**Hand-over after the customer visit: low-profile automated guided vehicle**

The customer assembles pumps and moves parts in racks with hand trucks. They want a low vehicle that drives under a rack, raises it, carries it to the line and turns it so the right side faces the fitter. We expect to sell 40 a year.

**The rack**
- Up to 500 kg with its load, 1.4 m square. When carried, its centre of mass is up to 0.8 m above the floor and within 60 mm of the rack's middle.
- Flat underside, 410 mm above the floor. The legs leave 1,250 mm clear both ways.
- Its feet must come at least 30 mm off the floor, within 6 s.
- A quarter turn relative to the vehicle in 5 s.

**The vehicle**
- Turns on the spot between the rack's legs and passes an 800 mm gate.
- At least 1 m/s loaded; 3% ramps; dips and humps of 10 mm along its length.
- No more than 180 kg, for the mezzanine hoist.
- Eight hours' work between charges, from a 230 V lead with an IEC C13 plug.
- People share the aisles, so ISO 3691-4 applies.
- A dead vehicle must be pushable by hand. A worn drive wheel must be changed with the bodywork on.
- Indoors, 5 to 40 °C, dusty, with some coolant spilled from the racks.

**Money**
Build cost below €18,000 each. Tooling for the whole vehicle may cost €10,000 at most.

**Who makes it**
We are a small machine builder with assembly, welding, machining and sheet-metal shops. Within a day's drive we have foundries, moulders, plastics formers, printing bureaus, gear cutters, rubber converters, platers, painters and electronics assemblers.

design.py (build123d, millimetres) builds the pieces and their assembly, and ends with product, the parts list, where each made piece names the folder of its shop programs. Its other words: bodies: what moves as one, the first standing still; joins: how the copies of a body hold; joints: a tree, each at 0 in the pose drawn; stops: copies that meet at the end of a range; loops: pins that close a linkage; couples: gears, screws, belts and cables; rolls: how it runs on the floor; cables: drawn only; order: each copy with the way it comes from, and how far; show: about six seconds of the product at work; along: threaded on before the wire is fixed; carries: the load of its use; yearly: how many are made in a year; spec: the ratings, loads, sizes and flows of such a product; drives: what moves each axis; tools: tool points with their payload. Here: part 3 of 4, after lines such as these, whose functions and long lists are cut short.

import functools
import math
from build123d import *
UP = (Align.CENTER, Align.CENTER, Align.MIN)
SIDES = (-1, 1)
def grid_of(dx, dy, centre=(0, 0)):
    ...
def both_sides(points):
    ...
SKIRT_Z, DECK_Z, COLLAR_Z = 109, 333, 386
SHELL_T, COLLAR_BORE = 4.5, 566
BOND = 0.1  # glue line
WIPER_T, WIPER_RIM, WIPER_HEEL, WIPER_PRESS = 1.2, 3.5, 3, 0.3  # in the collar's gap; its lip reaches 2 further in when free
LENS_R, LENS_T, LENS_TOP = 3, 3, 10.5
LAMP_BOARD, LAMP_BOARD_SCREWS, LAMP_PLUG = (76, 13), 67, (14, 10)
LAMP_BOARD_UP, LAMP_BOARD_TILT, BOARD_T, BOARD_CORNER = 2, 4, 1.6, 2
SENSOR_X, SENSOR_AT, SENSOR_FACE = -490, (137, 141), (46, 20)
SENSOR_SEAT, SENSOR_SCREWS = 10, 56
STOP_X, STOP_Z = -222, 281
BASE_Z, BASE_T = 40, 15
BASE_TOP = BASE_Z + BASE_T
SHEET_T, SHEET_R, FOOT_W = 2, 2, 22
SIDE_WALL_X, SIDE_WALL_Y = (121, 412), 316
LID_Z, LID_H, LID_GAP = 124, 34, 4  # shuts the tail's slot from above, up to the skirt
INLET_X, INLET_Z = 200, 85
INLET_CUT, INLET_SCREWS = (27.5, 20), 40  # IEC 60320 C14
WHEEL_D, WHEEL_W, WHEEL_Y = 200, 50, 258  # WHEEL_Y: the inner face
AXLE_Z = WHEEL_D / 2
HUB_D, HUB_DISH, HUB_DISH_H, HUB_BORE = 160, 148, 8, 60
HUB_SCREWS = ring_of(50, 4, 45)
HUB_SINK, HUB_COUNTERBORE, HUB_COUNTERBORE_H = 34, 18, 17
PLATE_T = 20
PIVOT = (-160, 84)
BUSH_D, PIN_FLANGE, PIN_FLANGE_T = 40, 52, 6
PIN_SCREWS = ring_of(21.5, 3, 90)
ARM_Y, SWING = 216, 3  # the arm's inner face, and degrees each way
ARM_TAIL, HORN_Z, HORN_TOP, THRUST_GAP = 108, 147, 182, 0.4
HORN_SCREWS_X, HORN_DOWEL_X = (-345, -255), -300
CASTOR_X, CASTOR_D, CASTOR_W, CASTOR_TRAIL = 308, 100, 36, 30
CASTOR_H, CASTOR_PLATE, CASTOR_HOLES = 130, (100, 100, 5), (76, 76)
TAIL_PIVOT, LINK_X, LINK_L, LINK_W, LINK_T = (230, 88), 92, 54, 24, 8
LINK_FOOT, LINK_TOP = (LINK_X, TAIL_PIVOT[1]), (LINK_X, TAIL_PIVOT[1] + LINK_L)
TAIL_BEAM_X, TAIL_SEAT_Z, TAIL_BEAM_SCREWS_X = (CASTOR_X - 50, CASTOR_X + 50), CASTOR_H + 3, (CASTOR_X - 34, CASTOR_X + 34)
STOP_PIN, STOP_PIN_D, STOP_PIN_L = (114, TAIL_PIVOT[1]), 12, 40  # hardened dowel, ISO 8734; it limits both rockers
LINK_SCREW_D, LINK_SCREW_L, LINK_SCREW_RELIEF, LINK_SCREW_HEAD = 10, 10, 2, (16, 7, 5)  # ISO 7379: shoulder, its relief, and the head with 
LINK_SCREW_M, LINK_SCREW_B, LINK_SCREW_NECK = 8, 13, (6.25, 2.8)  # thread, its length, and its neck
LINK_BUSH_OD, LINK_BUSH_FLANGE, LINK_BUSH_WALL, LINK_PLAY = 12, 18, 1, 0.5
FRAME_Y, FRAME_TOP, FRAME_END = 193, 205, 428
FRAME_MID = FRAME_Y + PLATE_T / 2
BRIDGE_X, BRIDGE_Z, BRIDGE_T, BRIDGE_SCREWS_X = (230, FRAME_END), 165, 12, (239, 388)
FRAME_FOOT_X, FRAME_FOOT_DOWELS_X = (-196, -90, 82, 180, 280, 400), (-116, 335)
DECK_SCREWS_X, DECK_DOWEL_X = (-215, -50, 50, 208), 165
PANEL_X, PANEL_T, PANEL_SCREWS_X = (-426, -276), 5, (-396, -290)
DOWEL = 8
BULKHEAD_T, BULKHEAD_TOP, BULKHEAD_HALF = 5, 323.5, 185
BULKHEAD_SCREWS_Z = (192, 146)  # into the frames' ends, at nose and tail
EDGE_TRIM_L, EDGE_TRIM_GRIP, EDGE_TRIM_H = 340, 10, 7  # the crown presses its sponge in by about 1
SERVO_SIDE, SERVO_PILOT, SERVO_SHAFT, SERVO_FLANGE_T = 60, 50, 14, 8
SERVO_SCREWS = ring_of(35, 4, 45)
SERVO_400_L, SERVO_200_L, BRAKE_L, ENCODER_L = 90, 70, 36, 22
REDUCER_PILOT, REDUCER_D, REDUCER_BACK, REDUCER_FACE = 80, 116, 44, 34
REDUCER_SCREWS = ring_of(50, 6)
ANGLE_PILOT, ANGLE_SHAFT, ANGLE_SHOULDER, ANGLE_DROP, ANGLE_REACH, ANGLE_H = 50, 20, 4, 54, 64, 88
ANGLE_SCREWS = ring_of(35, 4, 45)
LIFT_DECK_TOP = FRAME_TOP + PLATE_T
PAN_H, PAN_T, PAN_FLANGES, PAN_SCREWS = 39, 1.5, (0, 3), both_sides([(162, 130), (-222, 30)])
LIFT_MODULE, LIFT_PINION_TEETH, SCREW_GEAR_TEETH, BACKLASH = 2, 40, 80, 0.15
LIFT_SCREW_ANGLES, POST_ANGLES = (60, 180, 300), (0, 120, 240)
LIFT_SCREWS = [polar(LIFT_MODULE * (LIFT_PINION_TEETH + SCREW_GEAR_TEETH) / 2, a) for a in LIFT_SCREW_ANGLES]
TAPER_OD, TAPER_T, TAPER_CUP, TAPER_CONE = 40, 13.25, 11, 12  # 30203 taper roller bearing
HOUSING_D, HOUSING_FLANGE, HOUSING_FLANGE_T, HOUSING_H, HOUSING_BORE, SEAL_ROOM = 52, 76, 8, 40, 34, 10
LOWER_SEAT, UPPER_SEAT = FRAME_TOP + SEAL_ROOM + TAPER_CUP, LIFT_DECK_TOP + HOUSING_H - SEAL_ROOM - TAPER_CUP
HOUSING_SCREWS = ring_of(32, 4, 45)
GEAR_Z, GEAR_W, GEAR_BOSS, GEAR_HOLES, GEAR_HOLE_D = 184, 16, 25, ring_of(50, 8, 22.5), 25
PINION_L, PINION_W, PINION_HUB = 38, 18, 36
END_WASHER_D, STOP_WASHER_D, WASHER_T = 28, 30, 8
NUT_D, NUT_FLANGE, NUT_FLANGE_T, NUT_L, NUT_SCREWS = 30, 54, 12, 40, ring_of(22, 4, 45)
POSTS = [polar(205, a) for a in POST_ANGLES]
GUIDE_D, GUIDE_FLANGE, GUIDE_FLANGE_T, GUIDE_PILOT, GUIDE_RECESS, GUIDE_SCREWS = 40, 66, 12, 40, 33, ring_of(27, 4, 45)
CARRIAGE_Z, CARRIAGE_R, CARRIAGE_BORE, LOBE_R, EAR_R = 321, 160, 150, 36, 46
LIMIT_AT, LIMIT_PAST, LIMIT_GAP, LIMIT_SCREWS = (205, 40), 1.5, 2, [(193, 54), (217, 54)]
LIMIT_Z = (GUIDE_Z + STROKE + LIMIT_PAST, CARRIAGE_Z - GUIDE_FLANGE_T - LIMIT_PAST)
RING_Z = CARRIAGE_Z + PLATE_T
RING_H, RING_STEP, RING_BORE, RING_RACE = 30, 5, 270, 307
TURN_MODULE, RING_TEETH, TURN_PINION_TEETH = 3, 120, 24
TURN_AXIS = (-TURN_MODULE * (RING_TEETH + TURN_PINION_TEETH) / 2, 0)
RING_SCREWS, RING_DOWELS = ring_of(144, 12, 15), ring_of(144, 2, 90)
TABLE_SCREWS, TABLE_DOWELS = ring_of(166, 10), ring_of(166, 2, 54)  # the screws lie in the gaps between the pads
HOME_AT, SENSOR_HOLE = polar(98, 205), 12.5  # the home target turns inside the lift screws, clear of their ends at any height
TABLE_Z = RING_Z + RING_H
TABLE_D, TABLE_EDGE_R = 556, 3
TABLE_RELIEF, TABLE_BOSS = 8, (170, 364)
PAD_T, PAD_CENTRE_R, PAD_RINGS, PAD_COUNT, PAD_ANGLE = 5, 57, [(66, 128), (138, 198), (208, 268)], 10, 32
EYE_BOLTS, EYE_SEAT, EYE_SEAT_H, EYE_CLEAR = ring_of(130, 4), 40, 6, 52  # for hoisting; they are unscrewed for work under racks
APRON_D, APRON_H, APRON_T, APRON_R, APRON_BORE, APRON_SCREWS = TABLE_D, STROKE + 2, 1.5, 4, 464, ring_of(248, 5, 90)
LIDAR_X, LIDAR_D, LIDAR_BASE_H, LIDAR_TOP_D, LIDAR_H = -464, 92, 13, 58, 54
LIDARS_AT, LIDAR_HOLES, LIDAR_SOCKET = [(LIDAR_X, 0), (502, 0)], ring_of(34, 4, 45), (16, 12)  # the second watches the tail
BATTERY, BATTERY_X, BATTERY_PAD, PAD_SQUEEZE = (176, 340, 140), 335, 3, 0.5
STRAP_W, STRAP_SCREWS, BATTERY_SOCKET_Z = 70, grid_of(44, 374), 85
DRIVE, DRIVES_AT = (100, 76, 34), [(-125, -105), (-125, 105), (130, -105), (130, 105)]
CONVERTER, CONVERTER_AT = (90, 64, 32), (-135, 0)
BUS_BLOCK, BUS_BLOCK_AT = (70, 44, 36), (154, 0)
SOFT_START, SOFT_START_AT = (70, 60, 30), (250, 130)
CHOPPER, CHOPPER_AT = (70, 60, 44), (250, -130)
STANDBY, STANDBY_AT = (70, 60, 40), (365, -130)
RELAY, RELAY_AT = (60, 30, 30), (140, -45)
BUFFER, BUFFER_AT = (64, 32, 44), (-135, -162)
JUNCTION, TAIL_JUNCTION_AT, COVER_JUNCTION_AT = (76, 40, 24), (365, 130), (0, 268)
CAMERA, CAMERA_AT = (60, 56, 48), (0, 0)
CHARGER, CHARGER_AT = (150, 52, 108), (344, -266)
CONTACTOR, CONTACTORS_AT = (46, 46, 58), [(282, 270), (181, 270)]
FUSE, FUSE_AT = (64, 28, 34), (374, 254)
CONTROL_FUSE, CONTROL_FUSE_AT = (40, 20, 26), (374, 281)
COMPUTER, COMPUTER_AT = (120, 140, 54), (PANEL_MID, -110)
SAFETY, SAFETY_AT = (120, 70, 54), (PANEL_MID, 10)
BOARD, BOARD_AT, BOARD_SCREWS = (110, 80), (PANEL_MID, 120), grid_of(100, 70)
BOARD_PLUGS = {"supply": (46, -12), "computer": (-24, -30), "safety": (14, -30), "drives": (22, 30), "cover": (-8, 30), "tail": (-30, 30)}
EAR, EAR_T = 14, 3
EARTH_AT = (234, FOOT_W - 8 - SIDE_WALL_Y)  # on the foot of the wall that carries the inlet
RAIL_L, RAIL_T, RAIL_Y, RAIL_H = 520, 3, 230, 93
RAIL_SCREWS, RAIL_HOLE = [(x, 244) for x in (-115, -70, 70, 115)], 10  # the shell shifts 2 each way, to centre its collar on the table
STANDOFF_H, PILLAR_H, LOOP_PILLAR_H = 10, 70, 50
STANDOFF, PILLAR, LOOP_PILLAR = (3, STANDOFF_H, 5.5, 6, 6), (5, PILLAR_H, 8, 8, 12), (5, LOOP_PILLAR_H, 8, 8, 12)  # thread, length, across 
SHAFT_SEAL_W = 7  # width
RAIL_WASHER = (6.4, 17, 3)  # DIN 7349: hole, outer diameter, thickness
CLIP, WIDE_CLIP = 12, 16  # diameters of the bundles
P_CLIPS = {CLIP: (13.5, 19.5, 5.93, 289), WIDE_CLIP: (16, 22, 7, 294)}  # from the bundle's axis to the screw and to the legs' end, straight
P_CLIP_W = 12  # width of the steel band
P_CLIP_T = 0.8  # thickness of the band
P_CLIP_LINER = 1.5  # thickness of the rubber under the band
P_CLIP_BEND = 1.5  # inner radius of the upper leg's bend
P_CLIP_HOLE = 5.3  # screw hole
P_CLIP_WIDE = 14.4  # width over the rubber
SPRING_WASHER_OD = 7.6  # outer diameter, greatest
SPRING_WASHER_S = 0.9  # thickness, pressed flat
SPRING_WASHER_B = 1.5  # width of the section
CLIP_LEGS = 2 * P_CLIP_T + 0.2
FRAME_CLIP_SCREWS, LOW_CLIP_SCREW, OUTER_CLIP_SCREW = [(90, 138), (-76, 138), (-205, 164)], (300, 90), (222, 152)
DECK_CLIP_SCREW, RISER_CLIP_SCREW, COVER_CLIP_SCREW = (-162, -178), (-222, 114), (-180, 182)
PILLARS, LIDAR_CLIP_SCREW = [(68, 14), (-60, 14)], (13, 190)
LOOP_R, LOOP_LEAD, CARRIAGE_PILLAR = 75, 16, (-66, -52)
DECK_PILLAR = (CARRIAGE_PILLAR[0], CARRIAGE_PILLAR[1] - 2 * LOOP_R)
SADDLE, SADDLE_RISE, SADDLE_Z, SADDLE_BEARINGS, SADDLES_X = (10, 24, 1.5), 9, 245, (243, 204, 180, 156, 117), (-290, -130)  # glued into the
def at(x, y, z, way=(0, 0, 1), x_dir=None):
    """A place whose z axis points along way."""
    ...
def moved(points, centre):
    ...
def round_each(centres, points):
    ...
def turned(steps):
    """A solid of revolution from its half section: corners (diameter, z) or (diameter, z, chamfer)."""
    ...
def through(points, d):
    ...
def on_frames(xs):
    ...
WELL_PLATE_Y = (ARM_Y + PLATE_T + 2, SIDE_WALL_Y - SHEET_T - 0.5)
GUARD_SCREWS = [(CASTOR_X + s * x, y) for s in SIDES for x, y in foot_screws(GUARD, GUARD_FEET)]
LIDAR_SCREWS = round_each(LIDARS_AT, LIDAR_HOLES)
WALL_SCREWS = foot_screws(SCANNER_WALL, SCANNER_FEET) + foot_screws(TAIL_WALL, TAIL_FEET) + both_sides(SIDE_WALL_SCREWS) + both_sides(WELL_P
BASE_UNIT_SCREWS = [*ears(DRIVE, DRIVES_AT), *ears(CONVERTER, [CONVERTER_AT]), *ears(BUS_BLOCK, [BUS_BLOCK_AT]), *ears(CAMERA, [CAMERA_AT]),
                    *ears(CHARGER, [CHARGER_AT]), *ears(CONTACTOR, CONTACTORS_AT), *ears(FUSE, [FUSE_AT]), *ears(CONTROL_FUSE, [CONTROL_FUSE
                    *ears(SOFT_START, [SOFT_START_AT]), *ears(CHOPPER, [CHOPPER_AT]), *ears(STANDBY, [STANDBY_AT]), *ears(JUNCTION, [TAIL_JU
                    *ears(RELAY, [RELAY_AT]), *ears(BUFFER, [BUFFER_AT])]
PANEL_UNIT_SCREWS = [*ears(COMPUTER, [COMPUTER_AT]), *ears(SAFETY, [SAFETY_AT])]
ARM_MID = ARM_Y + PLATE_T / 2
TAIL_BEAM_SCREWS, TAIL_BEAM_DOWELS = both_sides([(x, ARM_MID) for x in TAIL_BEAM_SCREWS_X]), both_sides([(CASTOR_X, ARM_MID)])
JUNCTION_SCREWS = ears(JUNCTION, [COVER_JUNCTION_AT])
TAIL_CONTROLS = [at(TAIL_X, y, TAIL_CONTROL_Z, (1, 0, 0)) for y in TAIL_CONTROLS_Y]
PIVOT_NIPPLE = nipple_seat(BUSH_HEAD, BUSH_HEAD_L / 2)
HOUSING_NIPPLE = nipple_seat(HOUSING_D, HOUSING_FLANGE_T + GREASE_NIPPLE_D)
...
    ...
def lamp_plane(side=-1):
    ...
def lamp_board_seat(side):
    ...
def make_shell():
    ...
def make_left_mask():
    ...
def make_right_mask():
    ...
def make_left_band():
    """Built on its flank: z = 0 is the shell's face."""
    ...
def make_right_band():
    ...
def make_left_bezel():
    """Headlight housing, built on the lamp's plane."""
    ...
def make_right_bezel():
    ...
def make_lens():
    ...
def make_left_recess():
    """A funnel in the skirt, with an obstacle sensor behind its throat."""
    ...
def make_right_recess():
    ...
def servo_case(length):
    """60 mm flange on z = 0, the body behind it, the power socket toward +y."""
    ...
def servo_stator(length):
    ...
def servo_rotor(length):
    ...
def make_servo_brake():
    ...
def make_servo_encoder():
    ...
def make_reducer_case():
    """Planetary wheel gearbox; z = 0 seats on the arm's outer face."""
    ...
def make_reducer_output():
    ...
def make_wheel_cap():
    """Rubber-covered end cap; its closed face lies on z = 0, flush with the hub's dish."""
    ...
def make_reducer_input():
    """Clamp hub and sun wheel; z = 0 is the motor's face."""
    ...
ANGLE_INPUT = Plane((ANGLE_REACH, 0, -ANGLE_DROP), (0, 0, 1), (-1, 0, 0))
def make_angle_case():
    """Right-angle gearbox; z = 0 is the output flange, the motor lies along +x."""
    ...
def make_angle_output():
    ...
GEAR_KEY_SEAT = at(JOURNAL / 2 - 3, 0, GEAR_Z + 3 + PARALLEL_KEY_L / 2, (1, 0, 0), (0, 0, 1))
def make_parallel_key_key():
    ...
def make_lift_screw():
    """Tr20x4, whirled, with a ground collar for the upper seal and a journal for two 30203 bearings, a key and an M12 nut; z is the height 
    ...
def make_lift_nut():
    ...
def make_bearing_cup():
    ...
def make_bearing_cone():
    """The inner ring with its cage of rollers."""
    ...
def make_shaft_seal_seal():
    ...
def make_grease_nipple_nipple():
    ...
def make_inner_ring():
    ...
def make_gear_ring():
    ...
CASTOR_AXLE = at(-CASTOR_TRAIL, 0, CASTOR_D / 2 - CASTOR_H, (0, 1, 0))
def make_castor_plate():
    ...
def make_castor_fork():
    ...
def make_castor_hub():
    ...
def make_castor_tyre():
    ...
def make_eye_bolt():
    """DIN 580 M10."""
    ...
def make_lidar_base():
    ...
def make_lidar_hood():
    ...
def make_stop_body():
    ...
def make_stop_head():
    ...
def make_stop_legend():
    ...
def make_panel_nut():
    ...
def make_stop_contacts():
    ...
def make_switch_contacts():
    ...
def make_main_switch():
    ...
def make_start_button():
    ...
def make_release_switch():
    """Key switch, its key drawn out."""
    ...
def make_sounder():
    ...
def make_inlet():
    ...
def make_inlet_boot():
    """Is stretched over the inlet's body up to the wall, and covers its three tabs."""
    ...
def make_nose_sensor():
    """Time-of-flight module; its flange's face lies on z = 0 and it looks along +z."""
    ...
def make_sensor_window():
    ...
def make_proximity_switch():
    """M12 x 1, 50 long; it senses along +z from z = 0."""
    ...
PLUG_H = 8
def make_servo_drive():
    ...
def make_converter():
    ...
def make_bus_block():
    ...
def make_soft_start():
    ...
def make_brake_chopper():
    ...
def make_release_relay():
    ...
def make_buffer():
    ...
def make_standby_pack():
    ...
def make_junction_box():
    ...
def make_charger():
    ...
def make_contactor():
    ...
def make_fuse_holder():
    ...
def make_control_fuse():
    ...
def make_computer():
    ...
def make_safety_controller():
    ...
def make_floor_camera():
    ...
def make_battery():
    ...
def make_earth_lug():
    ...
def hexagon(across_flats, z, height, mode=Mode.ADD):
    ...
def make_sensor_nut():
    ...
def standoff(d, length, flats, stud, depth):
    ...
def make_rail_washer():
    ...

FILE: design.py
def make_edge_trim():
    """Grips a sheet's edge, which lies on z = 0."""
    with BuildPart() as trim:
        with BuildSketch(Plane.YZ):
            with Locations((0, (EDGE_TRIM_H - EDGE_TRIM_GRIP) / 2)):
                RectangleRounded(BULKHEAD_T + 5, EDGE_TRIM_H + EDGE_TRIM_GRIP, 2)
            Rectangle(BULKHEAD_T, EDGE_TRIM_GRIP, align=(Align.CENTER, Align.MAX), mode=Mode.SUBTRACT)
        extrude(amount=EDGE_TRIM_L / 2, both=True)
    return trim.part


def make_collar_wiper():
    """A lip profile bonded onto the collar's edge, at z = 0. It wipes the load plate's rim and the apron, and sheds spills outward over the crown."""
    bore, tip = COLLAR_BORE - 2 * BOND, TABLE_D - 2 * WIPER_PRESS
    rim, heel = bore + 2 * WIPER_RIM, bore - 3 * WIPER_T
    with BuildPart() as wiper:
        add(turned([(bore, -WIPER_HEEL), (bore, BOND), (rim, BOND), (rim, WIPER_T / 2), (tip, WIPER_T), (tip, 0), (heel, -WIPER_T), (heel, -WIPER_HEEL)]))
    return wiper.part


def make_link_screw():
    """Its shoulder stands on z = 0."""
    (head, high, key), (neck, neck_l), relief = LINK_SCREW_HEAD, LINK_SCREW_NECK, LINK_SCREW_L - LINK_SCREW_RELIEF
    shoulder = LINK_SCREW_D - 0.02
    with BuildPart() as screw:
        add(turned([(0, -LINK_SCREW_B), (LINK_SCREW_M, -LINK_SCREW_B, 0.75), (LINK_SCREW_M, -neck_l), (neck, -neck_l), (neck, 0), (shoulder, 0, 0.3), (shoulder, relief),
                    (0.94 * shoulder, relief), (0.94 * shoulder, LINK_SCREW_L), (head, LINK_SCREW_L), (head, LINK_SCREW_L + high, 0.6), (0, LINK_SCREW_L + high)]))
        hexagon(key, LINK_SCREW_L + high, -0.6 * high, Mode.SUBTRACT)
    return screw.part


def make_link_bush():
    """Its flange seats on z = 0."""
    bore = LINK_BUSH_OD - 2 * LINK_BUSH_WALL + 0.03
    with BuildPart() as bush:
        add(turned([(bore, -LINK_T), (LINK_BUSH_OD, -LINK_T, 0.3), (LINK_BUSH_OD, 0), (LINK_BUSH_FLANGE, 0), (LINK_BUSH_FLANGE, LINK_BUSH_WALL), (bore, LINK_BUSH_WALL, 0.6)]))
    return bush.part


def make_cable_saddle():
    """Self-adhesive; the bundle runs along x."""
    with BuildPart() as saddle:
        Box(*SADDLE, align=UP)
        with Locations(at(0, 0, SADDLE_RISE, (1, 0, 0))):
            Cylinder(SADDLE_RISE - 1, SADDLE[0] / 2)
            Cylinder(SADDLE_RISE - 2.5, SADDLE[0], mode=Mode.SUBTRACT)
    return saddle.part


def clip_rise(d):
    return d / 2 + P_CLIP_LINER + P_CLIP_T


def clip_band(d):
    screw, end, _, _ = P_CLIPS[d]
    r, b = d / 2 + P_CLIP_LINER + P_CLIP_T / 2, P_CLIP_BEND + P_CLIP_T / 2  # to the middle of the band: the loop, the upper leg's bend
    zl, zu = r + P_CLIP_T / 2, 1.5 * P_CLIP_T + 0.2
    fall = math.asin((zl - zu - b) / (r + b))
    xb = (r + b) * math.cos(fall)
    deg = math.degrees(fall)
    with BuildPart() as band:
        with BuildLine(Plane.XZ) as path:
            Line((end, P_CLIP_T / 2), (0, P_CLIP_T / 2))
            CenterArc((0, zl), r, -90, -270 - deg)
            CenterArc((xb, zu + b), b, 180 - deg, 90 + deg)
            Line((xb, zu), (end, zu))
        with BuildSketch(Plane(origin=(end, 0, P_CLIP_T / 2), x_dir=(0, 1, 0), z_dir=(-1, 0, 0))):
            Rectangle(P_CLIP_W, P_CLIP_T)
        sweep(path=path.line)
        with Locations((screw, 0)):
            Cylinder(P_CLIP_HOLE / 2, 10, mode=Mode.SUBTRACT)
        fillet(band.edges().filter_by(Axis.Z).group_by(Axis.X)[-1], 0.4 * P_CLIP_W)  # the legs' rounded ends
    return band.part


def clip_liner(d):
    _, _, run, arc = P_CLIPS[d]
    r = d / 2 + P_CLIP_LINER  # the band's inside
    zl = r + P_CLIP_T
    with BuildPart() as liner:
        with BuildSketch(Plane.YZ) as channel:  # a channel that grips the band's edges
            with Locations((0, (P_CLIP_T + P_CLIP_LINER - 0.8) / 2)):
                Rectangle(P_CLIP_WIDE, P_CLIP_T + P_CLIP_LINER + 0.8)
            with Locations((0, P_CLIP_T / 2)):
                Rectangle(P_CLIP_W + 0.1, P_CLIP_T + 0.1, mode=Mode.SUBTRACT)
            with Locations((0, -0.5)):
                Rectangle(P_CLIP_W - 4, 1.2, mode=Mode.SUBTRACT)
        extrude(amount=run)
        revolve(channel.sketch, axis=Axis((0, 0, zl), (0, 1, 0)), revolution_arc=arc)
        split(bisect_by=Plane.XY)  # the screw presses the lips flat on the face below
    return liner.part


def make_spring_washer_washer():
    with BuildPart() as washer:
        Cylinder(SPRING_WASHER_OD / 2, SPRING_WASHER_S, align=(Align.CENTER, Align.CENTER, Align.MIN))
        Cylinder(SPRING_WASHER_OD / 2 - SPRING_WASHER_B, 3 * SPRING_WASHER_S, mode=Mode.SUBTRACT)
        with Locations(Location((SPRING_WASHER_OD / 2, 0, SPRING_WASHER_S / 2), (30, 0, 0))):  # the slanting split
            Box(SPRING_WASHER_OD / 2, 0.12 * SPRING_WASHER_B + 0.1, 4 * SPRING_WASHER_S, mode=Mode.SUBTRACT)
    return washer.part


def make_stop_pin():
    with BuildPart() as pin:
        add(turned([(0, 0), (STOP_PIN_D - 1.3, 0), (STOP_PIN_D, 2.5), (STOP_PIN_D, STOP_PIN_L, 0.6), (0, STOP_PIN_L)]))
    return pin.part


# head, its height and the key
CAP_HEADS = {4: (7, 4, 3), 5: (8.5, 5, 4), 6: (10, 6, 5), 8: (13, 8, 6), 10: (16, 10, 8)}
BUTTON_HEADS = {3: (5.7, 1.65, 2), 4: (7.6, 2.2, 2.5), 5: (9.5, 2.75, 3), 6: (10.5, 3.3, 4), 8: (14, 4.4, 5), 10: (17.5, 5.5, 6)}
WASHERS = {("ISO7089", 4): (4.3, 9, 0.8), ("ISO7089", 8): (8.4, 16, 1.6), ("ISO7089", 12): (13, 24, 2.5)}
NUTS = {("ISO4032", 3): (5.5, 2.4), ("ISO10511", 4): (7, 3.2, 5), ("ISO4035", 12): (18, 6)}  # across flats, height, and height over the nylon ring


@functools.cache
def standard_part(standard, d, length=0):
    shank = [(0, -length), (d, -length, min(0.6, d / 8))]
    with BuildPart() as part:
        if standard == "ISO4762":
            head, high, key = CAP_HEADS[d]
            add(turned([*shank, (d, 0), (head, 0), (head, high, d / 12), (0, high)]))
            hexagon(key, high, -0.55 * high, Mode.SUBTRACT)
        elif standard == "ISO7380":
            head, high, key = BUTTON_HEADS[d]
            add(turned([*shank, (d, 0), (head, 0), (head, 0.15 * high), (0.88 * head, 0.4 * high), (1.2 * key, high), (0, high)]))
            hexagon(key, high, -0.6 * high, Mode.SUBTRACT)
        elif standard == "ISO10642":
            add(turned([*shank, (d, -0.62 * d), (2.24 * d, 0), (0, 0)]))
            hexagon(BUTTON_HEADS[d][2], 0, -0.4 * d, Mode.SUBTRACT)
        elif standard == "ISO4026":
            add(turned([*shank, (d, 0), (0, 0)]))
            hexagon(d / 2, 0, -0.65 * d, Mode.SUBTRACT)
        elif standard == "TAPPING":
            add(turned([(0, -length), (0.6, -length), (d, 2.3 - length), (d, 0), (5.5, 0), (5.5, 2.4, 1), (0, 2.4)]))
        elif standard == "ISO2338":
            add(turned([(0, 0), (d, 0, 0.8), (d, length, 0.8), (0, length)]))
        elif (standard, d) in WASHERS:
            bore, outside, thick = WASHERS[standard, d]
            add(turned([(bore, 0), (outside, 0), (outside, thick), (bore, thick)]))
        else:
            flats, high, *ring = NUTS[standard, d]
            hexagon(flats, 0, high)
            if ring:
                add(turned([(0, high), (0.94 * flats, high), (0.94 * flats, ring[0], 0.07 * flats), (0, ring[0])]))
            through([(0, 0)], d)
    return part.part


# ---------------------------------------------------------------- where everything stands

def lying(points, z):
    return [at(x, y, z) for x, y in points]


def hanging(points, z):
    return [at(x, y, z, (0, 0, -1)) for x, y in points]


def outward(x, y, z):
    """A place on each side, left first, whose z axis points out of the vehicle and whose y axis points up."""
    return [at(x, s * y, z, (0, s, 0), (-s, 0, 0)) for s in SIDES]


def on(places, points=((0, 0),), z=0, flip=False):
    """Points at height z in each of the places."""
    return [place * Pos(x, y, z) * Rot(180 * flip, 0, 0) for place in places for x, y in points]


def upright(inner_y):
    return [Location((0, y, 0), (90, 0, 0)) for y in (-inner_y, inner_y + PLATE_T)]


def pads(angles, flipped=()):
    top = TABLE_Z + PLATE_T
    return [Location((0, 0, top), (0, 0, a)) for a in angles] + [Location((0, 0, top + PAD_T), (0, 0, a)) * Rot(180, 0, 0) for a in flipped]


def turned_by(points, z, angles):
    return [Location((x, y, z), (0, 0, angle)) for (x, y), angle in zip(points, angles)]


def clip_on(d, screw, normal, way):
    """A clip's size and place, from its screw, the normal of its seat, and the way from the bundle to the screw."""
    return d, at(*screw, normal, way) * Pos(-P_CLIPS[d][0], 0, 0)


def frame_clip(d, screw, y, inward=True):
    return clip_on(d, (screw[0], y, screw[1]), (0, -y if inward else y, 0), BELOW)


HERE = [Location()]
ABOVE, BELOW, AHEAD, BEHIND, LEFT, RIGHT = (0, 0, 1), (0, 0, -1), (-1, 0, 0), (1, 0, 0), (0, -1, 0), (0, 1, 0)
SECTOR = 360 / PAD_COUNT
PLAIN_PADS = pads([a + s * SECTOR for a in (90, 270) for s in SIDES])
CORNER_PADS = pads([a + SECTOR / 2 for a in (0, 180)], [a - SECTOR / 2 for a in (0, 180)])
NOTCHED_PADS = pads((90, 270))
REDUCERS = outward(0, ARM_Y + PLATE_T, AXLE_Z)
WHEELS = outward(0, WHEEL_Y, AXLE_Z)
PINS = [place for x, z in (PIVOT, TAIL_PIVOT) for place in outward(x, FRAME_Y, z)]
LINK_SEATS, LINK_WASHER_T = outward(LINK_X, ARM_Y + PLATE_T, LINK_FOOT[1]), WASHERS["ISO7089", LINK_SCREW_M][2]
LINKS = on(LINK_SEATS, z=LINK_WASHER_T + LINK_PLAY + LINK_BUSH_WALL)
CASTORS = lying([(s * CASTOR_X, 0) for s in SIDES], CASTOR_H)
LIFT_BOX = at(0, 0, LIFT_DECK_TOP, (0, 0, -1), (0, 1, 0))
TURN_BOX = at(*TURN_AXIS, CARRIAGE_Z, (0, 0, 1), (0, -1, 0))
OUTPUTS = [LIFT_BOX, TURN_BOX * Rot(0, 0, 180 / TURN_PINION_TEETH)]
SERVOS = [*on(REDUCERS, z=-REDUCER_BACK), LIFT_BOX * ANGLE_INPUT.location * Rot(0, 0, 180), TURN_BOX * ANGLE_INPUT.location]
SPINDLES = [Location((x, y, 0), (0, 0, a + 180 + (180 + a * LIFT_PINION_TEETH) / SCREW_GEAR_TEETH)) for (x, y), a in zip(LIFT_SCREWS, LIFT_SCREW_ANGLES)]
BEARINGS = lying(LIFT_SCREWS, UPPER_SEAT) + hanging(LIFT_SCREWS, LOWER_SEAT)
# Housings and bushes are turned so that a grease gun reaches their nipples.
HOUSINGS, GUIDES = turned_by(LIFT_SCREWS, LIFT_DECK_TOP, (0, 90, 0)), turned_by(POSTS, CARRIAGE_Z, (270, 90, 270))
BUSHES = [place * Rot(0, 0, 90) for x, z in (PIVOT, TAIL_PIVOT) for place in outward(x, ARM_Y + PLATE_T, z)]
RAILS = turned_by([(0, 0)] * 2, LIFT_DECK_TOP, (180, 0))
SHELL_SCREWS = shell_screws(-1) + shell_screws(1)
BULKHEADS_X = (-FRAME_END - BULKHEAD_T, FRAME_END)
LAMPS = [lamp_plane(s).location for s in SIDES]
LAMP_BOARDS = [lamp * lamp_board_seat(s) for lamp, s in zip(LAMPS, SIDES)]
NOSE_SENSORS = [at(SENSOR_X + SENSOR_SEAT, s * SENSOR_AT[0], SENSOR_AT[1], (-1, 0, 0)) for s in SIDES]
STOPS = [flank(STOP_X, STOP_Z, s).offset(-SHELL_T).location for s in SIDES]
MAIN_SWITCH, SOUNDER, START_BUTTON, RELEASE_SWITCH = [[place] for place in TAIL_CONTROLS]
INLET = [at(INLET_X, -SIDE_WALL_Y, INLET_Z, (0, -1, 0))]
LIMITS = [at(LIMIT_AT[0], d / 2 + LIMIT_GAP, z, LEFT) for d, z in zip((GUIDE_D, GUIDE_FLANGE), LIMIT_Z)]
BRIDGE_TOP, PANEL_TOP, APRON_Z = BRIDGE_Z + BRIDGE_T, FRAME_TOP + PANEL_T, TABLE_Z + TABLE_RELIEF - APRON_T
CLIPS = {
    **{f"left {k}": frame_clip(CLIP, screw, -FRAME_Y) for k, screw in enumerate(FRAME_CLIP_SCREWS)}, "low": frame_clip(CLIP, LOW_CLIP_SCREW, FRAME_Y),
    **{name: frame_clip(CLIP, OUTER_CLIP_SCREW, s * (FRAME_Y + PLATE_T), False) for name, s in zip(("charger", "contactors"), SIDES)},
    "cover": clip_on(CLIP, (*COVER_CLIP_SCREW, LIFT_DECK_TOP), ABOVE, RIGHT), "lidar": clip_on(CLIP, (BULKHEADS_X[0], *LIDAR_CLIP_SCREW), AHEAD, RIGHT),
    **{f"right {k}": frame_clip(WIDE_CLIP, screw, FRAME_Y) for k, screw in enumerate(FRAME_CLIP_SCREWS)},
    **{f"middle {k}": clip_on(WIDE_CLIP, (*pillar, BASE_TOP + PILLAR_H), ABOVE, RIGHT) for k, pillar in enumerate(PILLARS)},
    "carriage": clip_on(WIDE_CLIP, (*CARRIAGE_PILLAR, CARRIAGE_Z - LOOP_PILLAR_H), BELOW, RIGHT), "loop": clip_on(WIDE_CLIP, (*DECK_PILLAR, LIFT_DECK_TOP + LOOP_PILLAR_H), ABOVE, RIGHT),
    "deck": clip_on(WIDE_CLIP, (*DECK_CLIP_SCREW, LIFT_DECK_TOP), ABOVE, AHEAD), "riser": clip_on(WIDE_CLIP, (*RISER_CLIP_SCREW, LIFT_DECK_TOP), ABOVE, RIGHT)}
NARROW_CLIPS, WIDE_CLIPS = ([place for d, place in CLIPS.values() if d == size] for size in (CLIP, WIDE_CLIP))
SADDLES = [wall.offset(-depth - BOND).location * Rot(0, 180, 0) for wall, depth in (
    (flank(SADDLES_X[0], SADDLE_Z, -1), SHELL_T), *[(nose_plane(angle, SADDLE_Z), SHELL_T + BOND) for angle in SADDLE_BEARINGS],
    (flank(SADDLES_X[0], SADDLE_Z, 1), SHELL_T), (flank(SADDLES_X[1], SADDLE_Z, 1), SHELL_T + RAIL_T))]
EARTH_LUGS = [at(*EARTH_AT, BASE_TOP + SHEET_T + k, x_dir=way) for k, way in enumerate([(0, 1, 0), (1, 0, 0)])]
EARTH_TOP = BASE_TOP + SHEET_T + len(EARTH_LUGS)
pair = lambda apart: [(s * apart / 2, 0) for s in SIDES]

PLACES = {
    "Base plate": lying([(0, 0)], BASE_Z), "Side frame": upright(FRAME_Y), "Rear bridge": lying([(0, 0)], BRIDGE_Z),
    "Tail lid": lying([(0, 0)], LID_Z), "Mudguard": turned_by([(CASTOR_X, 0)] * 2, BASE_TOP, (180, 0)),
    **dict.fromkeys(["Scanner wall", "Tail wall", "Left wall", "Right wall"], lying([(0, 0)], BASE_TOP)),
    "Well plate": lying(both_sides([(SIDE_WALL_X[0], sum(WELL_PLATE_Y) / 2)]), BASE_TOP),
    "Battery tray": lying([(BATTERY_X, 0)], BRIDGE_TOP),
    **dict.fromkeys(["Battery", "Battery strap"], lying([(BATTERY_X, 0)], BRIDGE_TOP + SHEET_T)),
    "Battery pad": lying([(BATTERY_X, 0)], BRIDGE_TOP + SHEET_T + BATTERY[2] - PAD_SQUEEZE),
    "Electrical panel": lying([(0, 0)], FRAME_TOP), "Bulkhead": [at(x, 0, 0, BEHIND) for x in BULKHEADS_X],
    "Edge trim": [at(x + BULKHEAD_T / 2, 0, BULKHEAD_TOP, x_dir=RIGHT) for x in BULKHEADS_X],
    "Rocker arm": upright(ARM_Y), "Castor beam": lying([(0, 0)], CASTOR_H), "Pivot bush": BUSHES, "Pivot pin": PINS,
    "Tail arm": upright(ARM_Y), "Tail beam": lying([(0, 0)], CASTOR_H), "Rocker link": LINKS, "Link bush": on(LINKS, LINK_EYES, flip=True), "Link screw": on(LINK_SEATS, LINK_EYES, LINK_WASHER_T),
    "Stop pin": outward(STOP_PIN[0], ARM_Y + PLATE_T - STOP_PIN_L, STOP_PIN[1]), "Wheel hub": WHEELS, "Tread": WHEELS,
    "Reducer case": REDUCERS, "Reducer output": REDUCERS, "Reducer input": SERVOS[:2], "Wheel cap": on(WHEELS, z=WHEEL_W - HUB_DISH_H),
    "Castor plate": CASTORS, "Castor fork": CASTORS, **dict.fromkeys(["Castor hub", "Castor tyre"], [c * CASTOR_AXLE for c in CASTORS]),
    **dict.fromkeys(["Servo case", "Servo stator", "Servo rotor"], SERVOS[:3]),
    "Servo brake": on(SERVOS[:3], z=-SERVO_400_L), "Servo encoder": on(SERVOS[:3], z=-SERVO_400_L - BRAKE_L),
    **dict.fromkeys(["Turn servo case", "Turn servo stator", "Turn servo rotor"], SERVOS[3:]),
    "Turn servo brake": on(SERVOS[3:], z=-SERVO_200_L), "Turn servo encoder": on(SERVOS[3:], z=-SERVO_200_L - BRAKE_L),
    "Lift gearbox case": [LIFT_BOX], "Lift gearbox output": OUTPUTS[:1], "Lift gearbox input": SERVOS[2:3], "Lift pinion": on(OUTPUTS[:1], z=ANGLE_SHOULDER),
    "Turn gearbox case": [TURN_BOX], "Turn gearbox output": OUTPUTS[1:], "Turn gearbox input": SERVOS[3:], "Turn pinion": on(OUTPUTS[1:], z=ANGLE_SHOULDER),
    "Lift deck": lying([(0, 0)], FRAME_TOP), "Bearing housing": HOUSINGS, "Bearing cup": BEARINGS, "Bearing cone": BEARINGS,
    "Bearing spacer": lying(LIFT_SCREWS, LOWER_SEAT - TAPER_T + TAPER_CONE), "Gear pan": lying([(0, 0)], FRAME_TOP - PAN_H),
    # Both lips point up: the lower one holds the grease, the upper one lifts under the gun's pressure and lets it out.
    "Shaft seal": lying(LIFT_SCREWS, LIFT_DECK_TOP + HOUSING_H - SHAFT_SEAL_W) + lying(LIFT_SCREWS, FRAME_TOP),
    "Grease nipple": [place * seat for places, seat in ((BUSHES, PIVOT_NIPPLE), (HOUSINGS, HOUSING_NIPPLE), (GUIDES, GUIDE_NIPPLE)) for place in places],
    "Lift screw": SPINDLES, "Gear key": [spindle * GEAR_KEY_SEAT for spindle in SPINDLES], "Screw gear": on(SPINDLES, z=GEAR_Z), "Lift nut": lying(LIFT_SCREWS, CARRIAGE_Z),
    "Guide post": lying(POSTS, LIFT_DECK_TOP), "Guide bush": GUIDES, "Carriage": lying([(0, 0)], CARRIAGE_Z),
    "End washer": on(OUTPUTS, z=ANGLE_SHOULDER + PINION_L) + hanging(POSTS, FRAME_TOP), "Stop washer": lying(POSTS, LIFT_DECK_TOP + POST_TOP),
    "Limit bracket": lying([LIMIT_AT], LIFT_DECK_TOP), "Proximity switch": LIMITS + lying([HOME_AT], TABLE_Z - 10),
    "Sensor nut": [at(LIMIT_AT[0], y, z, (0, s, 0)) for s, y in zip(SIDES, (LIMIT_AT[1], LIMIT_AT[1] + SHEET_T)) for z in LIMIT_Z]
                  + hanging([HOME_AT], CARRIAGE_Z) + lying([HOME_AT], RING_Z),
    **dict.fromkeys(["Inner ring", "Gear ring"], lying([(0, 0)], RING_Z)),
    "Load plate": lying([(0, 0)], TABLE_Z), "Apron": [at(0, 0, APRON_Z, (0, 0, -1), (-1, 0, 0))], "Eye bolt": lying(EYE_BOLTS, TABLE_Z + PLATE_T - EYE_SEAT_H),
    "Centre pad": pads([0]), "Inner pad": PLAIN_PADS, "Inner corner pad": CORNER_PADS, "Inner notched pad": NOTCHED_PADS,
    "Middle pad": PLAIN_PADS, "Middle corner pad": CORNER_PADS, "Middle notched pad": NOTCHED_PADS, "Outer pad": pads([SECTOR * (k + 0.5) for k in range(PAD_COUNT)]),
    **dict.fromkeys(["Shell", "Left mask", "Right mask", "Left recess", "Right recess"], HERE),
    "Left band": [flank(0, SKIRT_Z, -1).location], "Right band": [flank(0, SKIRT_Z, 1).location], "Left bezel": LAMPS[:1], "Right bezel": LAMPS[1:],
    "Lens": [LAMPS[0] * Pos(0, 0, LENS_TOP - LENS_T), LAMPS[1] * Pos(0, 0, LENS_TOP) * Rot(0, 180, 0)], "Lamp board": LAMP_BOARDS,
    "Shell rail": RAILS, "Rail washer": lying(both_sides(RAIL_SCREWS), LIFT_DECK_TOP + RAIL_T), "Cable saddle": SADDLES, "Collar wiper": lying([(0, 0)], COLLAR_Z),
    "Nose sensor": NOSE_SENSORS, "Sensor window": NOSE_SENSORS,
    **dict.fromkeys(["Stop body", "Stop head", "Stop legend", "Stop contacts"], STOPS), "Stop nut": on(STOPS, z=-RAIL_T),
    "Main switch": MAIN_SWITCH, "Main switch contacts": MAIN_SWITCH, "Main switch nut": on(MAIN_SWITCH, z=-SHEET_T),
    "Start button": START_BUTTON, "Start button contacts": START_BUTTON, "Start button nut": on(START_BUTTON, z=-SHEET_T),
    "Release switch": RELEASE_SWITCH, "Release switch contacts": RELEASE_SWITCH, "Release switch nut": on(RELEASE_SWITCH, z=-SHEET_T),
    "Sounder": SOUNDER, "Sounder body": SOUNDER, "Sounder nut": on(SOUNDER, z=-SHEET_T),
    "Inlet": INLET, "Inlet boot": on(INLET, z=-SHEET_T), "Earth lug": EARTH_LUGS, "Earth washer": lying([EARTH_AT], EARTH_TOP),
    "Clip band": NARROW_CLIPS, "Clip liner": NARROW_CLIPS, "Wide clip band": WIDE_CLIPS, "Wide clip liner": WIDE_CLIPS, "Pillar": lying(PILLARS, BASE_TOP),
    "Loop pillar": lying([DECK_PILLAR], LIFT_DECK_TOP) + hanging([CARRIAGE_PILLAR], CARRIAGE_Z),
    "Lidar base": lying(LIDARS_AT, BASE_TOP), "Lidar hood": lying(LIDARS_AT, BASE_TOP + LIDAR_BASE_H),
    "Release relay": lying([RELAY_AT], BASE_TOP), "Buffer": lying([BUFFER_AT], BASE_TOP),
    "Servo drive": lying(DRIVES_AT, BASE_TOP), "Converter": lying([CONVERTER_AT], BASE_TOP), "Bus block": lying([BUS_BLOCK_AT], BASE_TOP),
    "Floor camera": lying([CAMERA_AT], BASE_TOP), "Charger": lying([CHARGER_AT], BASE_TOP), "Contactor": lying(CONTACTORS_AT, BASE_TOP), "Fuse holder": lying([FUSE_AT], BASE_TOP),
    "Control fuse": lying([CONTROL_FUSE_AT], BASE_TOP), "Soft start": lying([SOFT_START_AT], BASE_TOP), "Brake chopper": lying([CHOPPER_AT], BASE_TOP),
    "Standby pack": lying([STANDBY_AT], BASE_TOP), "Junction box": lying([TAIL_JUNCTION_AT], BASE_TOP) + lying([COVER_JUNCTION_AT], LIFT_DECK_TOP + RAIL_T),
    "Computer": lying([COMPUTER_AT], PANEL_TOP), "Safety controller": lying([SAFETY_AT], PANEL_TOP),
    "Standoff": lying(moved(BOARD_SCREWS, BOARD_AT), PANEL_TOP), "Interface board": lying([BOARD_AT], PANEL_TOP + STANDOFF_H),
}

# Standard parts: standard, size, length, places. Screws in metal take medium thread-locker, but for the earth screw, which has a lock washer.
HARDWARE = {
    "Frame screw": ("ISO4762", 8, 20, hanging(on_frames(FRAME_FOOT_X), BASE_Z + 9)),
    "Frame dowel": ("ISO2338", DOWEL, 24, lying(on_frames(FRAME_FOOT_DOWELS_X), BASE_TOP - 12)),
    "Bridge screw": ("ISO4762", 8, 25, lying(on_frames(BRIDGE_SCREWS_X), BRIDGE_TOP)),
    "Deck screw": ("ISO4762", 8, 35, lying(on_frames(DECK_SCREWS_X), LIFT_DECK_TOP)),
    "Deck dowel": ("ISO2338", DOWEL, 24, lying(on_frames([DECK_DOWEL_X]), FRAME_TOP - 12)),
    "Horn screw": ("ISO4762", 8, 50, lying(both_sides([(x, ARM_MID) for x in HORN_SCREWS_X]), HORN_TOP)),
    "Horn dowel": ("ISO2338", DOWEL, 32, lying(both_sides([(HORN_DOWEL_X, ARM_MID)]), HORN_Z - 12)),
    "Beam screw": ("ISO4762", 8, 35, lying(TAIL_BEAM_SCREWS, CASTOR_H + PLATE_T)),
    "Beam dowel": ("ISO2338", DOWEL, 24, lying(TAIL_BEAM_DOWELS, TAIL_SEAT_Z - 12)),
    "Link washer": ("ISO7089", LINK_SCREW_M, 0, on(LINK_SEATS, LINK_EYES)),
    "Set screw": ("ISO4026", 6, 10, lying(both_sides([(STOP_PIN[0], ARM_MID)]), STOP_PIN[1] + STOP_PIN_D / 2 + 10)),
    "Castor screw": ("ISO4762", 8, 20, on(CASTORS, grid_of(*CASTOR_HOLES), -CASTOR_PLATE[2], True)),
    "Reducer screw": ("ISO4762", 6, 30, on(REDUCERS, REDUCER_SCREWS, -PLATE_T, True)),
    "Servo screw": ("ISO4762", 5, 16, on(SERVOS, SERVO_SCREWS, -SERVO_FLANGE_T, True)),
    "Pin screw": ("ISO4762", 5, 16, on(PINS, PIN_SCREWS, -PIN_FLANGE_T, True)),
    "Guard screw": ("ISO7380", 5, 10, lying(GUARD_SCREWS, BASE_TOP + SHEET_T)),
    "Wheel screw": ("ISO4762", 10, 25, on(WHEELS, HUB_SCREWS, WHEEL_W - HUB_DISH_H - HUB_COUNTERBORE_H)),
    "Wall screw": ("ISO7380", 5, 10, lying(WALL_SCREWS, BASE_TOP + SHEET_T)),

    "Unit screw": ("ISO7380", 4, 12, lying(BASE_UNIT_SCREWS, BASE_TOP + EAR_T)),
    "Earth screw": ("ISO7380", 4, 16, lying([EARTH_AT], EARTH_TOP + SPRING_WASHER_S)),
    "Clip screw": ("ISO7380", 5, 10, [place * Pos(P_CLIPS[d][0], 0, CLIP_LEGS) for d, place in CLIPS.values()]),
    "Lidar screw": ("ISO4762", 4, 16, hanging(LIDAR_SCREWS, BASE_Z + 5)),
    "Inlet screw": ("ISO10642", 3, 10, on(INLET, pair(INLET_SCREWS), 3)),
    "Inlet nut": ("ISO4032", 3, 0, on(INLET, pair(INLET_SCREWS), -SHEET_T, True)),
    "Strap screw": ("ISO4762", 6, 16, lying(moved(STRAP_SCREWS, (BATTERY_X, 0)), BRIDGE_TOP + 2 * SHEET_T)),
    "Panel screw": ("ISO4762", 5, 16, lying(on_frames(PANEL_SCREWS_X), PANEL_TOP)),
    "Bulkhead screw": ("ISO7380", 6, 20, [at(way * (FRAME_END + BULKHEAD_T + lid), s * FRAME_MID, z, (way, 0, 0)) for way, lid, z in zip(SIDES, (0, SHEET_T), BULKHEAD_SCREWS_Z) for s in SIDES]),
    "Controller screw": ("ISO7380", 4, 8, lying(PANEL_UNIT_SCREWS, PANEL_TOP + EAR_T)),
    "Board screw": ("ISO7380", 3, 6, lying(moved(BOARD_SCREWS, BOARD_AT), PANEL_TOP + STANDOFF_H + BOARD_T)),
    "Housing screw": ("ISO4762", 5, 20, lying(round_each(LIFT_SCREWS, HOUSING_SCREWS), LIFT_DECK_TOP + HOUSING_FLANGE_T)),
    "Gear washer": ("ISO7089", 12, 0, hanging(LIFT_SCREWS, GEAR_Z)),
    "Gear nut": ("ISO4035", 12, 0, hanging(LIFT_SCREWS, GEAR_Z - 2.5)),
    "Pan screw": ("ISO7380", 5, 10, hanging(PAN_SCREWS, FRAME_TOP - PAN_T)),
    "Gearbox screw": ("ISO4762", 6, 25, on([LIFT_BOX, TURN_BOX], ANGLE_SCREWS, PLATE_T - 7)),
    "Pinion screw": ("ISO7380", 8, 25, on(OUTPUTS, z=ANGLE_SHOULDER + PINION_L + WASHER_T)),
    "Post screw": ("ISO4762", 8, 25, hanging(POSTS, FRAME_TOP - WASHER_T)),
    "Stop screw": ("ISO7380", 10, 20, lying(POSTS, LIFT_DECK_TOP + POST_TOP + WASHER_T)),
    "Guide screw": ("ISO4762", 5, 25, lying(round_each(POSTS, GUIDE_SCREWS), RING_Z - 6)),
    "Nut screw": ("ISO4762", 5, 25, lying(round_each(LIFT_SCREWS, NUT_SCREWS), RING_Z - 6)),
    "Bracket screw": ("ISO7380", 5, 10, lying(LIMIT_SCREWS, LIFT_DECK_TOP + SHEET_T)),
    "Ring screw": ("ISO4762", 6, 30, lying(RING_SCREWS, TABLE_Z - RING_STEP - 7)),
    "Ring dowel": ("ISO2338", DOWEL, 24, lying(RING_DOWELS, RING_Z - 12)),
    "Table screw": ("ISO4762", 6, 25, lying(TABLE_SCREWS, TABLE_Z + PLATE_T - 7)),
    "Apron screw": ("ISO7380", 5, 10, hanging(APRON_SCREWS, APRON_Z)),
    "Table dowel": ("ISO2338", DOWEL, 24, lying(TABLE_DOWELS, TABLE_Z - 11)),
    "Home target": ("ISO4762", 8, 12, hanging([HOME_AT], TABLE_Z)),
    "Rail screw": ("ISO4762", 6, 20, lying(both_sides(RAIL_SCREWS), LIFT_DECK_TOP + RAIL_T + RAIL_WASHER[2])),
    "Shell screw": ("ISO10642", 4, 16, SHELL_SCREWS),
    "Shell washer": ("ISO7089", 4, 0, on(SHELL_SCREWS, z=-SHELL_T - RAIL_T, flip=True)),
    "Shell nut": ("ISO10511", 4, 0, on(SHELL_SCREWS, z=-SHELL_T - RAIL_T - 0.8, flip=True)),
    "Junction screw": ("ISO7380", 4, 12, lying(JUNCTION_SCREWS, LIFT_DECK_TOP + RAIL_T + EAR_T)),
    "Junction nut": ("ISO10511", 4, 0, hanging(JUNCTION_SCREWS, LIFT_DECK_TOP)),
    "Lamp screw": ("TAPPING", 2.9, 9.5, on(LAMP_BOARDS, pair(LAMP_BOARD_SCREWS), BOARD_T)),
    "Sensor screw": ("TAPPING", 2.9, 9.5, on(NOSE_SENSORS, pair(SENSOR_SCREWS), -2, True)),
}
PLACES |= {name: entry[3] for name, entry in HARDWARE.items()}


def copies(name, shape=None):
    """The piece in each of its places."""
    shape = shape or standard_part(*HARDWARE[name][:3])
    return [place * shape for place in PLACES[name]]


if __name__ == "__main__":
    assembly = Compound(children=[
        *copies("Base plate", make_base_plate()),  # Base plate
        *copies("Side frame", make_side_frame()),  # Side frame
        *copies("Rear bridge", make_rear_bridge()),  # Rear bridge
        *copies("Scanner wall", make_scanner_wall()),  # Scanner wall
        *copies("Tail wall", make_tail_wall()),  # Tail wall
        *copies("Tail lid", make_tail_lid()),  # Tail lid
        *copies("Mudguard", make_mudguard()),  # Mudguard
        *copies("Left wall", make_left_wall()),  # Left wall
        *copies("Right wall", make_right_wall()),  # Right wall
        *copies("Well plate", make_well_plate()),  # Well plate
        *copies("Battery tray", make_battery_tray()),  # Battery tray
        *copies("Battery", make_battery()),  # Battery
        *copies("Battery strap", make_battery_strap()),  # Battery strap
        *copies("Battery pad", make_battery_pad()),  # Battery pad
        *copies("Electrical panel", make_electrical_panel()),  # Electrical panel
        *copies("Bulkhead", make_bulkhead()),  # Bulkhead
        *copies("Edge trim", make_edge_trim()),  # Edge trim
        *copies("Rocker arm", make_rocker_arm()),  # Rocker arm
        *copies("Castor beam", make_castor_beam()),  # Castor beam
        *copies("Pivot bush", make_pivot_bush()),  # Pivot bush
        *copies("Pivot pin", make_pivot_pin()),  # Pivot pin
        *copies("Stop pin", make_stop_pin()),  # Stop pin
        *copies("Tail arm", make_tail_arm()),  # Tail arm
        *copies("Tail beam", make_tail_beam()),  # Tail beam
        *copies("Rocker link", make_rocker_link()),  # Rocker link
        *copies("Link bush", make_link_bush()),  # Link bush
        *copies("Link screw", make_link_screw()),  # Link screw
        *copies("Wheel hub", make_wheel_hub()),  # Wheel hub
        *copies("Tread", make_tread()),  # Tread
        *copies("Wheel cap", make_wheel_cap()),  # Wheel cap
        *copies("Reducer case", make_reducer_case()),  # Reducer case
        *copies("Reducer output", make_reducer_output()),  # Reducer output
        *copies("Reducer input", make_reducer_input()),  # Reducer input
        *copies("Castor plate", make_castor_plate()),  # Castor plate
        *copies("Castor fork", make_castor_fork()),  # Castor fork
        *copies("Castor hub", make_castor_hub()),  # Castor hub
        *copies("Castor tyre", make_castor_tyre()),  # Castor tyre
        *copies("Servo case", servo_case(SERVO_400_L)),  # Servo case
        *copies("Servo stator", servo_stator(SERVO_400_L)),  # Servo stator
        *copies("Servo rotor", servo_rotor(SERVO_400_L)),  # Servo rotor
        *copies("Servo brake", make_servo_brake()),  # Servo brake
        *copies("Servo encoder", make_servo_encoder()),  # Servo encoder
        *copies("Turn servo case", servo_case(SERVO_200_L)),  # Turn servo case
        *copies("Turn servo stator", servo_stator(SERVO_200_L)),  # Turn servo stator
        *copies("Turn servo rotor", servo_rotor(SERVO_200_L)),  # Turn servo rotor
        *copies("Turn servo brake", make_servo_brake()),  # Turn servo brake
        *copies("Turn servo encoder", make_servo_encoder()),  # Turn servo encoder
        *copies("Lift gearbox case", make_angle_case()),  # Lift gearbox case
        *copies("Lift gearbox output", make_angle_output()),  # Lift gearbox output
        *copies("Lift gearbox input", make_reducer_input()),  # Lift gearbox input
        *copies("Lift pinion", make_lift_pinion()),  # Lift pinion
        *copies("Turn gearbox case", make_angle_case()),  # Turn gearbox case
        *copies("Turn gearbox output", make_angle_output()),  # Turn gearbox output
        *copies("Turn gearbox input", make_reducer_input()),  # Turn gearbox input
        *copies("Turn pinion", make_turn_pinion()),  # Turn pinion
        *copies("Lift deck", make_lift_deck()),  # Lift deck
        *copies("Gear pan", make_gear_pan()),  # Gear pan
        *copies("Bearing housing", make_bearing_housing()),  # Bearing housing
        *copies("Bearing cup", make_bearing_cup()),  # Bearing cup
        *copies("Bearing cone", make_bearing_cone()),  # Bearing cone
        *copies("Bearing spacer", make_bearing_spacer()),  # Bearing spacer
        *copies("Shaft seal", make_shaft_seal_seal()),  # Shaft seal
        *copies("Grease nipple", make_grease_nipple_nipple()),  # Grease nipple
        *copies("Lift screw", make_lift_screw()),  # Lift screw
        *copies("Gear key", make_parallel_key_key()),  # Gear key
        *copies("Screw gear", make_screw_gear()),  # Screw gear
        *copies("Lift nut", make_lift_nut()),  # Lift nut
        *copies("Guide post", make_guide_post()),  # Guide post
        *copies("Guide bush", make_guide_bush()),  # Guide bush
        *copies("Carriage", make_carriage()),  # Carriage
        *copies("End washer", make_end_washer()),  # End washer
        *copies("Stop washer", make_stop_washer()),  # Stop washer
        *copies("Limit bracket", make_limit_bracket()),  # Limit bracket
        *copies("Proximity switch", make_proximity_switch()),  # Proximity switch
        *copies("Sensor nut", make_sensor_nut()),  # Sensor nut
        *copies("Inner ring", make_inner_ring()),  # Inner ring
        *copies("Gear ring", make_gear_ring()),  # Gear ring
        *copies("Load plate", make_load_plate()),  # Load plate
        *copies("Apron", make_apron()),  # Apron
        *copies("Eye bolt", make_eye_bolt()),  # Eye bolt
        *copies("Centre pad", make_centre_pad()),  # Centre pad
        *copies("Inner pad", make_inner_pad()),  # Inner pad
        *copies("Inner corner pad", make_inner_corner_pad()),  # Inner corner pad
        *copies("Inner notched pad", make_inner_notched_pad()),  # Inner notched pad
        *copies("Middle pad", make_middle_pad()),  # Middle pad
        *copies("Middle corner pad", make_middle_corner_pad()),  # Middle corner pad
        *copies("Middle notched pad", make_middle_notched_pad()),  # Middle notched pad
        *copies("Outer pad", make_outer_pad()),  # Outer pad
        *copies("Shell", make_shell()),  # Shell
        *copies("Left mask", make_left_mask()),  # Left mask
        *copies("Right mask", make_right_mask()),  # Right mask
        *copies("Left recess", make_left_recess()),  # Left recess
        *copies("Right recess", make_right_recess()),  # Right recess
        *copies("Left band", make_left_band()),  # Left band
        *copies("Right band", make_right_band()),  # Right band
        *copies("Left bezel", make_left_bezel()),  # Left bezel
        *copies("Right bezel", make_right_bezel()),  # Right bezel
        *copies("Lens", make_lens()),  # Lens
        *copies("Lamp board", make_lamp_board()),  # Lamp board
        *copies("Shell rail", make_shell_rail()),  # Shell rail
        *copies("Rail washer", make_rail_washer()),  # Rail washer
        *copies("Cable saddle", make_cable_saddle()),  # Cable saddle
        *copies("Collar wiper", make_collar_wiper()),  # Collar wiper
        *copies("Nose sensor", make_nose_sensor()),  # Nose sensor
        *copies("Sensor window", make_sensor_window()),  # Sensor window
        *copies("Stop body", make_stop_body()),  # Stop body
        *copies("Stop head", make_stop_head()),  # Stop head
        *copies("Stop legend", make_stop_legend()),  # Stop legend
        *copies("Stop contacts", make_stop_contacts()),  # Stop contacts
        *copies("Stop nut", make_panel_nut()),  # Stop nut
        *copies("Main switch", make_main_switch()),  # Main switch
        *copies("Main switch contacts", make_switch_contacts()),  # Main switch contacts
        *copies("Main switch nut", make_panel_nut()),  # Main switch nut
        *copies("Start button", make_start_button()),  # Start button
        *copies("Start button contacts", make_stop_contacts()),  # Start button contacts
        *copies("Start button nut", make_panel_nut()),  # Start button nut
        *copies("Release switch", make_release_switch()),  # Release switch
        *copies("Release switch contacts", make_stop_contacts()),  # Release switch contacts
        *copies("Release switch nut", make_panel_nut()),  # Release switch nut
        *copies("Sounder", make_sounder()),  # Sounder
        *copies("Sounder body", make_stop_contacts()),  # Sounder body
        *copies("Sounder nut", make_panel_nut()),  # Sounder nut
        *copies("Inlet", make_inlet()),  # Inlet
        *copies("Inlet boot", make_inlet_boot()),  # Inlet boot
        *copies("Earth lug", make_earth_lug()),  # Earth lug
        *copies("Earth washer", make_spring_washer_washer()),  # Earth washer
        *copies("Clip band", clip_band(CLIP)),  # Clip band
        *copies("Clip liner", clip_liner(CLIP)),  # Clip liner
        *copies("Wide clip band", clip_band(WIDE_CLIP)),  # Wide clip band
        *copies("Wide clip liner", clip_liner(WIDE_CLIP)),  # Wide clip liner
        *copies("Pillar", standoff(*PILLAR)),  # Pillar
        *copies("Loop pillar", standoff(*LOOP_PILLAR)),  # Loop pillar
        *copies("Lidar base", make_lidar_base()),  # Lidar base
        *copies("Lidar hood", make_lidar_hood()),  # Lidar hood
        *copies("Servo drive", make_servo_drive()),  # Servo drive
        *copies("Converter", make_converter()),  # Converter
        *copies("Bus block", make_bus_block()),  # Bus block
        *copies("Floor camera", make_floor_camera()),  # Floor camera
        *copies("Charger", make_charger()),  # Charger
        *copies("Contactor", make_contactor()),  # Contactor
        *copies("Fuse holder", make_fuse_holder()),  # Fuse holder
        *copies("Control fuse", make_control_fuse()),  # Control fuse
        *copies("Soft start", make_soft_start()),  # Soft start
        *copies("Brake chopper", make_brake_chopper()),  # Brake chopper
        *copies("Standby pack", make_standby_pack()),  # Standby pack
        *copies("Release relay", make_release_relay()),  # Release relay
        *copies("Buffer", make_buffer()),  # Buffer
        *copies("Junction box", make_junction_box()),  # Junction box
        *copies("Computer", make_computer()),  # Computer
        *copies("Safety controller", make_safety_controller()),  # Safety controller
        *copies("Standoff", standoff(*STANDOFF)),  # Standoff
        *copies("Interface board", make_interface_board()),  # Interface board
        *copies("Frame screw"),  # Frame screw
        *copies("Frame dowel"),  # Frame dowel
        *copies("Bridge screw"),  # Bridge screw
        *copies("Deck screw"),  # Deck screw
        *copies("Deck dowel"),  # Deck dowel
        *copies("Horn screw"),  # Horn screw
        *copies("Horn dowel"),  # Horn dowel
        *copies("Beam screw"),  # Beam screw
        *copies("Beam dowel"),  # Beam dowel
        *copies("Link washer"),  # Link washer
        *copies("Set screw"),  # Set screw
        *copies("Castor screw"),  # Castor screw
        *copies("Reducer screw"),  # Reducer screw
        *copies("Servo screw"),  # Servo screw
        *copies("Pin screw"),  # Pin screw
        *copies("Guard screw"),  # Guard screw
        *copies("Wheel screw"),  # Wheel screw
        *copies("Wall screw"),  # Wall screw
        *copies("Unit screw"),  # Unit screw
        *copies("Earth screw"),  # Earth screw
        *copies("Clip screw"),  # Clip screw
        *copies("Lidar screw"),  # Lidar screw
        *copies("Inlet screw"),  # Inlet screw
        *copies("Inlet nut"),  # Inlet nut
        *copies("Strap screw"),  # Strap screw
        *copies("Panel screw"),  # Panel screw
        *copies("Bulkhead screw"),  # Bulkhead screw
        *copies("Controller screw"),  # Controller screw
        *copies("Board screw"),  # Board screw
        *copies("Housing screw"),  # Housing screw
        *copies("Gear washer"),  # Gear washer
        *copies("Gear nut"),  # Gear nut
        *copies("Pan screw"),  # Pan screw
        *copies("Gearbox screw"),  # Gearbox screw
        *copies("Pinion screw"),  # Pinion screw
        *copies("Post screw"),  # Post screw
        *copies("Stop screw"),  # Stop screw
        *copies("Guide screw"),  # Guide screw
        *copies("Nut screw"),  # Nut screw
        *copies("Bracket screw"),  # Bracket screw
        *copies("Ring screw"),  # Ring screw
        *copies("Ring dowel"),  # Ring dowel
        *copies("Table screw"),  # Table screw
        *copies("Apron screw"),  # Apron screw
        *copies("Table dowel"),  # Table dowel
        *copies("Home target"),  # Home target
        *copies("Rail screw"),  # Rail screw
        *copies("Shell screw"),  # Shell screw
        *copies("Shell washer"),  # Shell washer
        *copies("Shell nut"),  # Shell nut
        *copies("Junction screw"),  # Junction screw
        *copies("Junction nut"),  # Junction nut
        *copies("Lamp screw"),  # Lamp screw
        *copies("Sensor screw"),  # Sensor screw
    ])


# ---------------------------------------------------------------- wiring

def cable(d, finish, *marks):
    """A run through corner points, each bent to 3.4 diameters; a body's name says what carries the points after it."""
    body, corners = "chassis", []
    for mark in marks:
        if isinstance(mark, str):
            body = mark
        else:
            corners.append((body, Vector(mark)))
    ways = [(b - a).normalized() for (_, a), (_, b) in zip(corners, corners[1:])]
    points = [(*corners[0], ways[0])]
    for (body, corner), before, after in zip(corners[1:], ways, ways[1:]):
        reach = 3.4 * d * math.tan(math.radians(before.get_angle(after)) / 2)
        points += [(body, corner - before * reach, before), (body, corner + after * reach, after)][:1 if reach < 0.1 else 2]
    points.append((*corners[-1], ways[-1]))
    return {"d": d, "finish": finish, "through": [[body, [round(v, 2) for v in p], [round(v, 3) for v in way]] for body, p, way in points]}


def plug(centre, size, floor=BASE_TOP):
    """Gives the end of a cable in a plug on a unit's top, and the corner above it at height z."""
    return lambda dx, dy, z: [(centre[0] + dx, centre[1] + dy, floor + size[2] + PLUG_H), (centre[0] + dx, centre[1] + dy, z)]


def into(ends):
    return ends[::-1]


def along(place, point, way, length):
    """The end of a cable on a point of a placed piece, and the corner a length away."""
    start = Vector(point)
    return [Plane(place).from_local_coords(p) for p in (start, start + Vector(way) * length)]


def drive(k, socket, z, beside=0):
    """Each drive has its motor plug, with the brake output, and its encoder plug toward the axle, its two control plugs away from it, and its power and signal plugs between them."""
    sx, sy = (math.copysign(1, v) for v in DRIVES_AT[k])
    dx, dy = {"motor": (-32, 28), "brake": (-24, 28), "encoder": (-32, -28), "power": (0, -28), "signals": (beside, 28), "outer": (32, 28), "inner": (32, -28)}[socket]
    return plug(DRIVES_AT[k], DRIVE)(sx * dx, sy * dy, z)


def board(name, z):
    x, y = moved([BOARD_PLUGS[name]], BOARD_AT)[0]
    return [(x, y, PANEL_TOP + STANDOFF_H + BOARD_T), (x, y, z)]


def motor_plug(k, length):
    return along(SERVOS[k], (0, SERVO_SIDE / 2 + 10, 14 - (SERVO_400_L, SERVO_200_L)[k == 3]), (0, 1, 0), length)
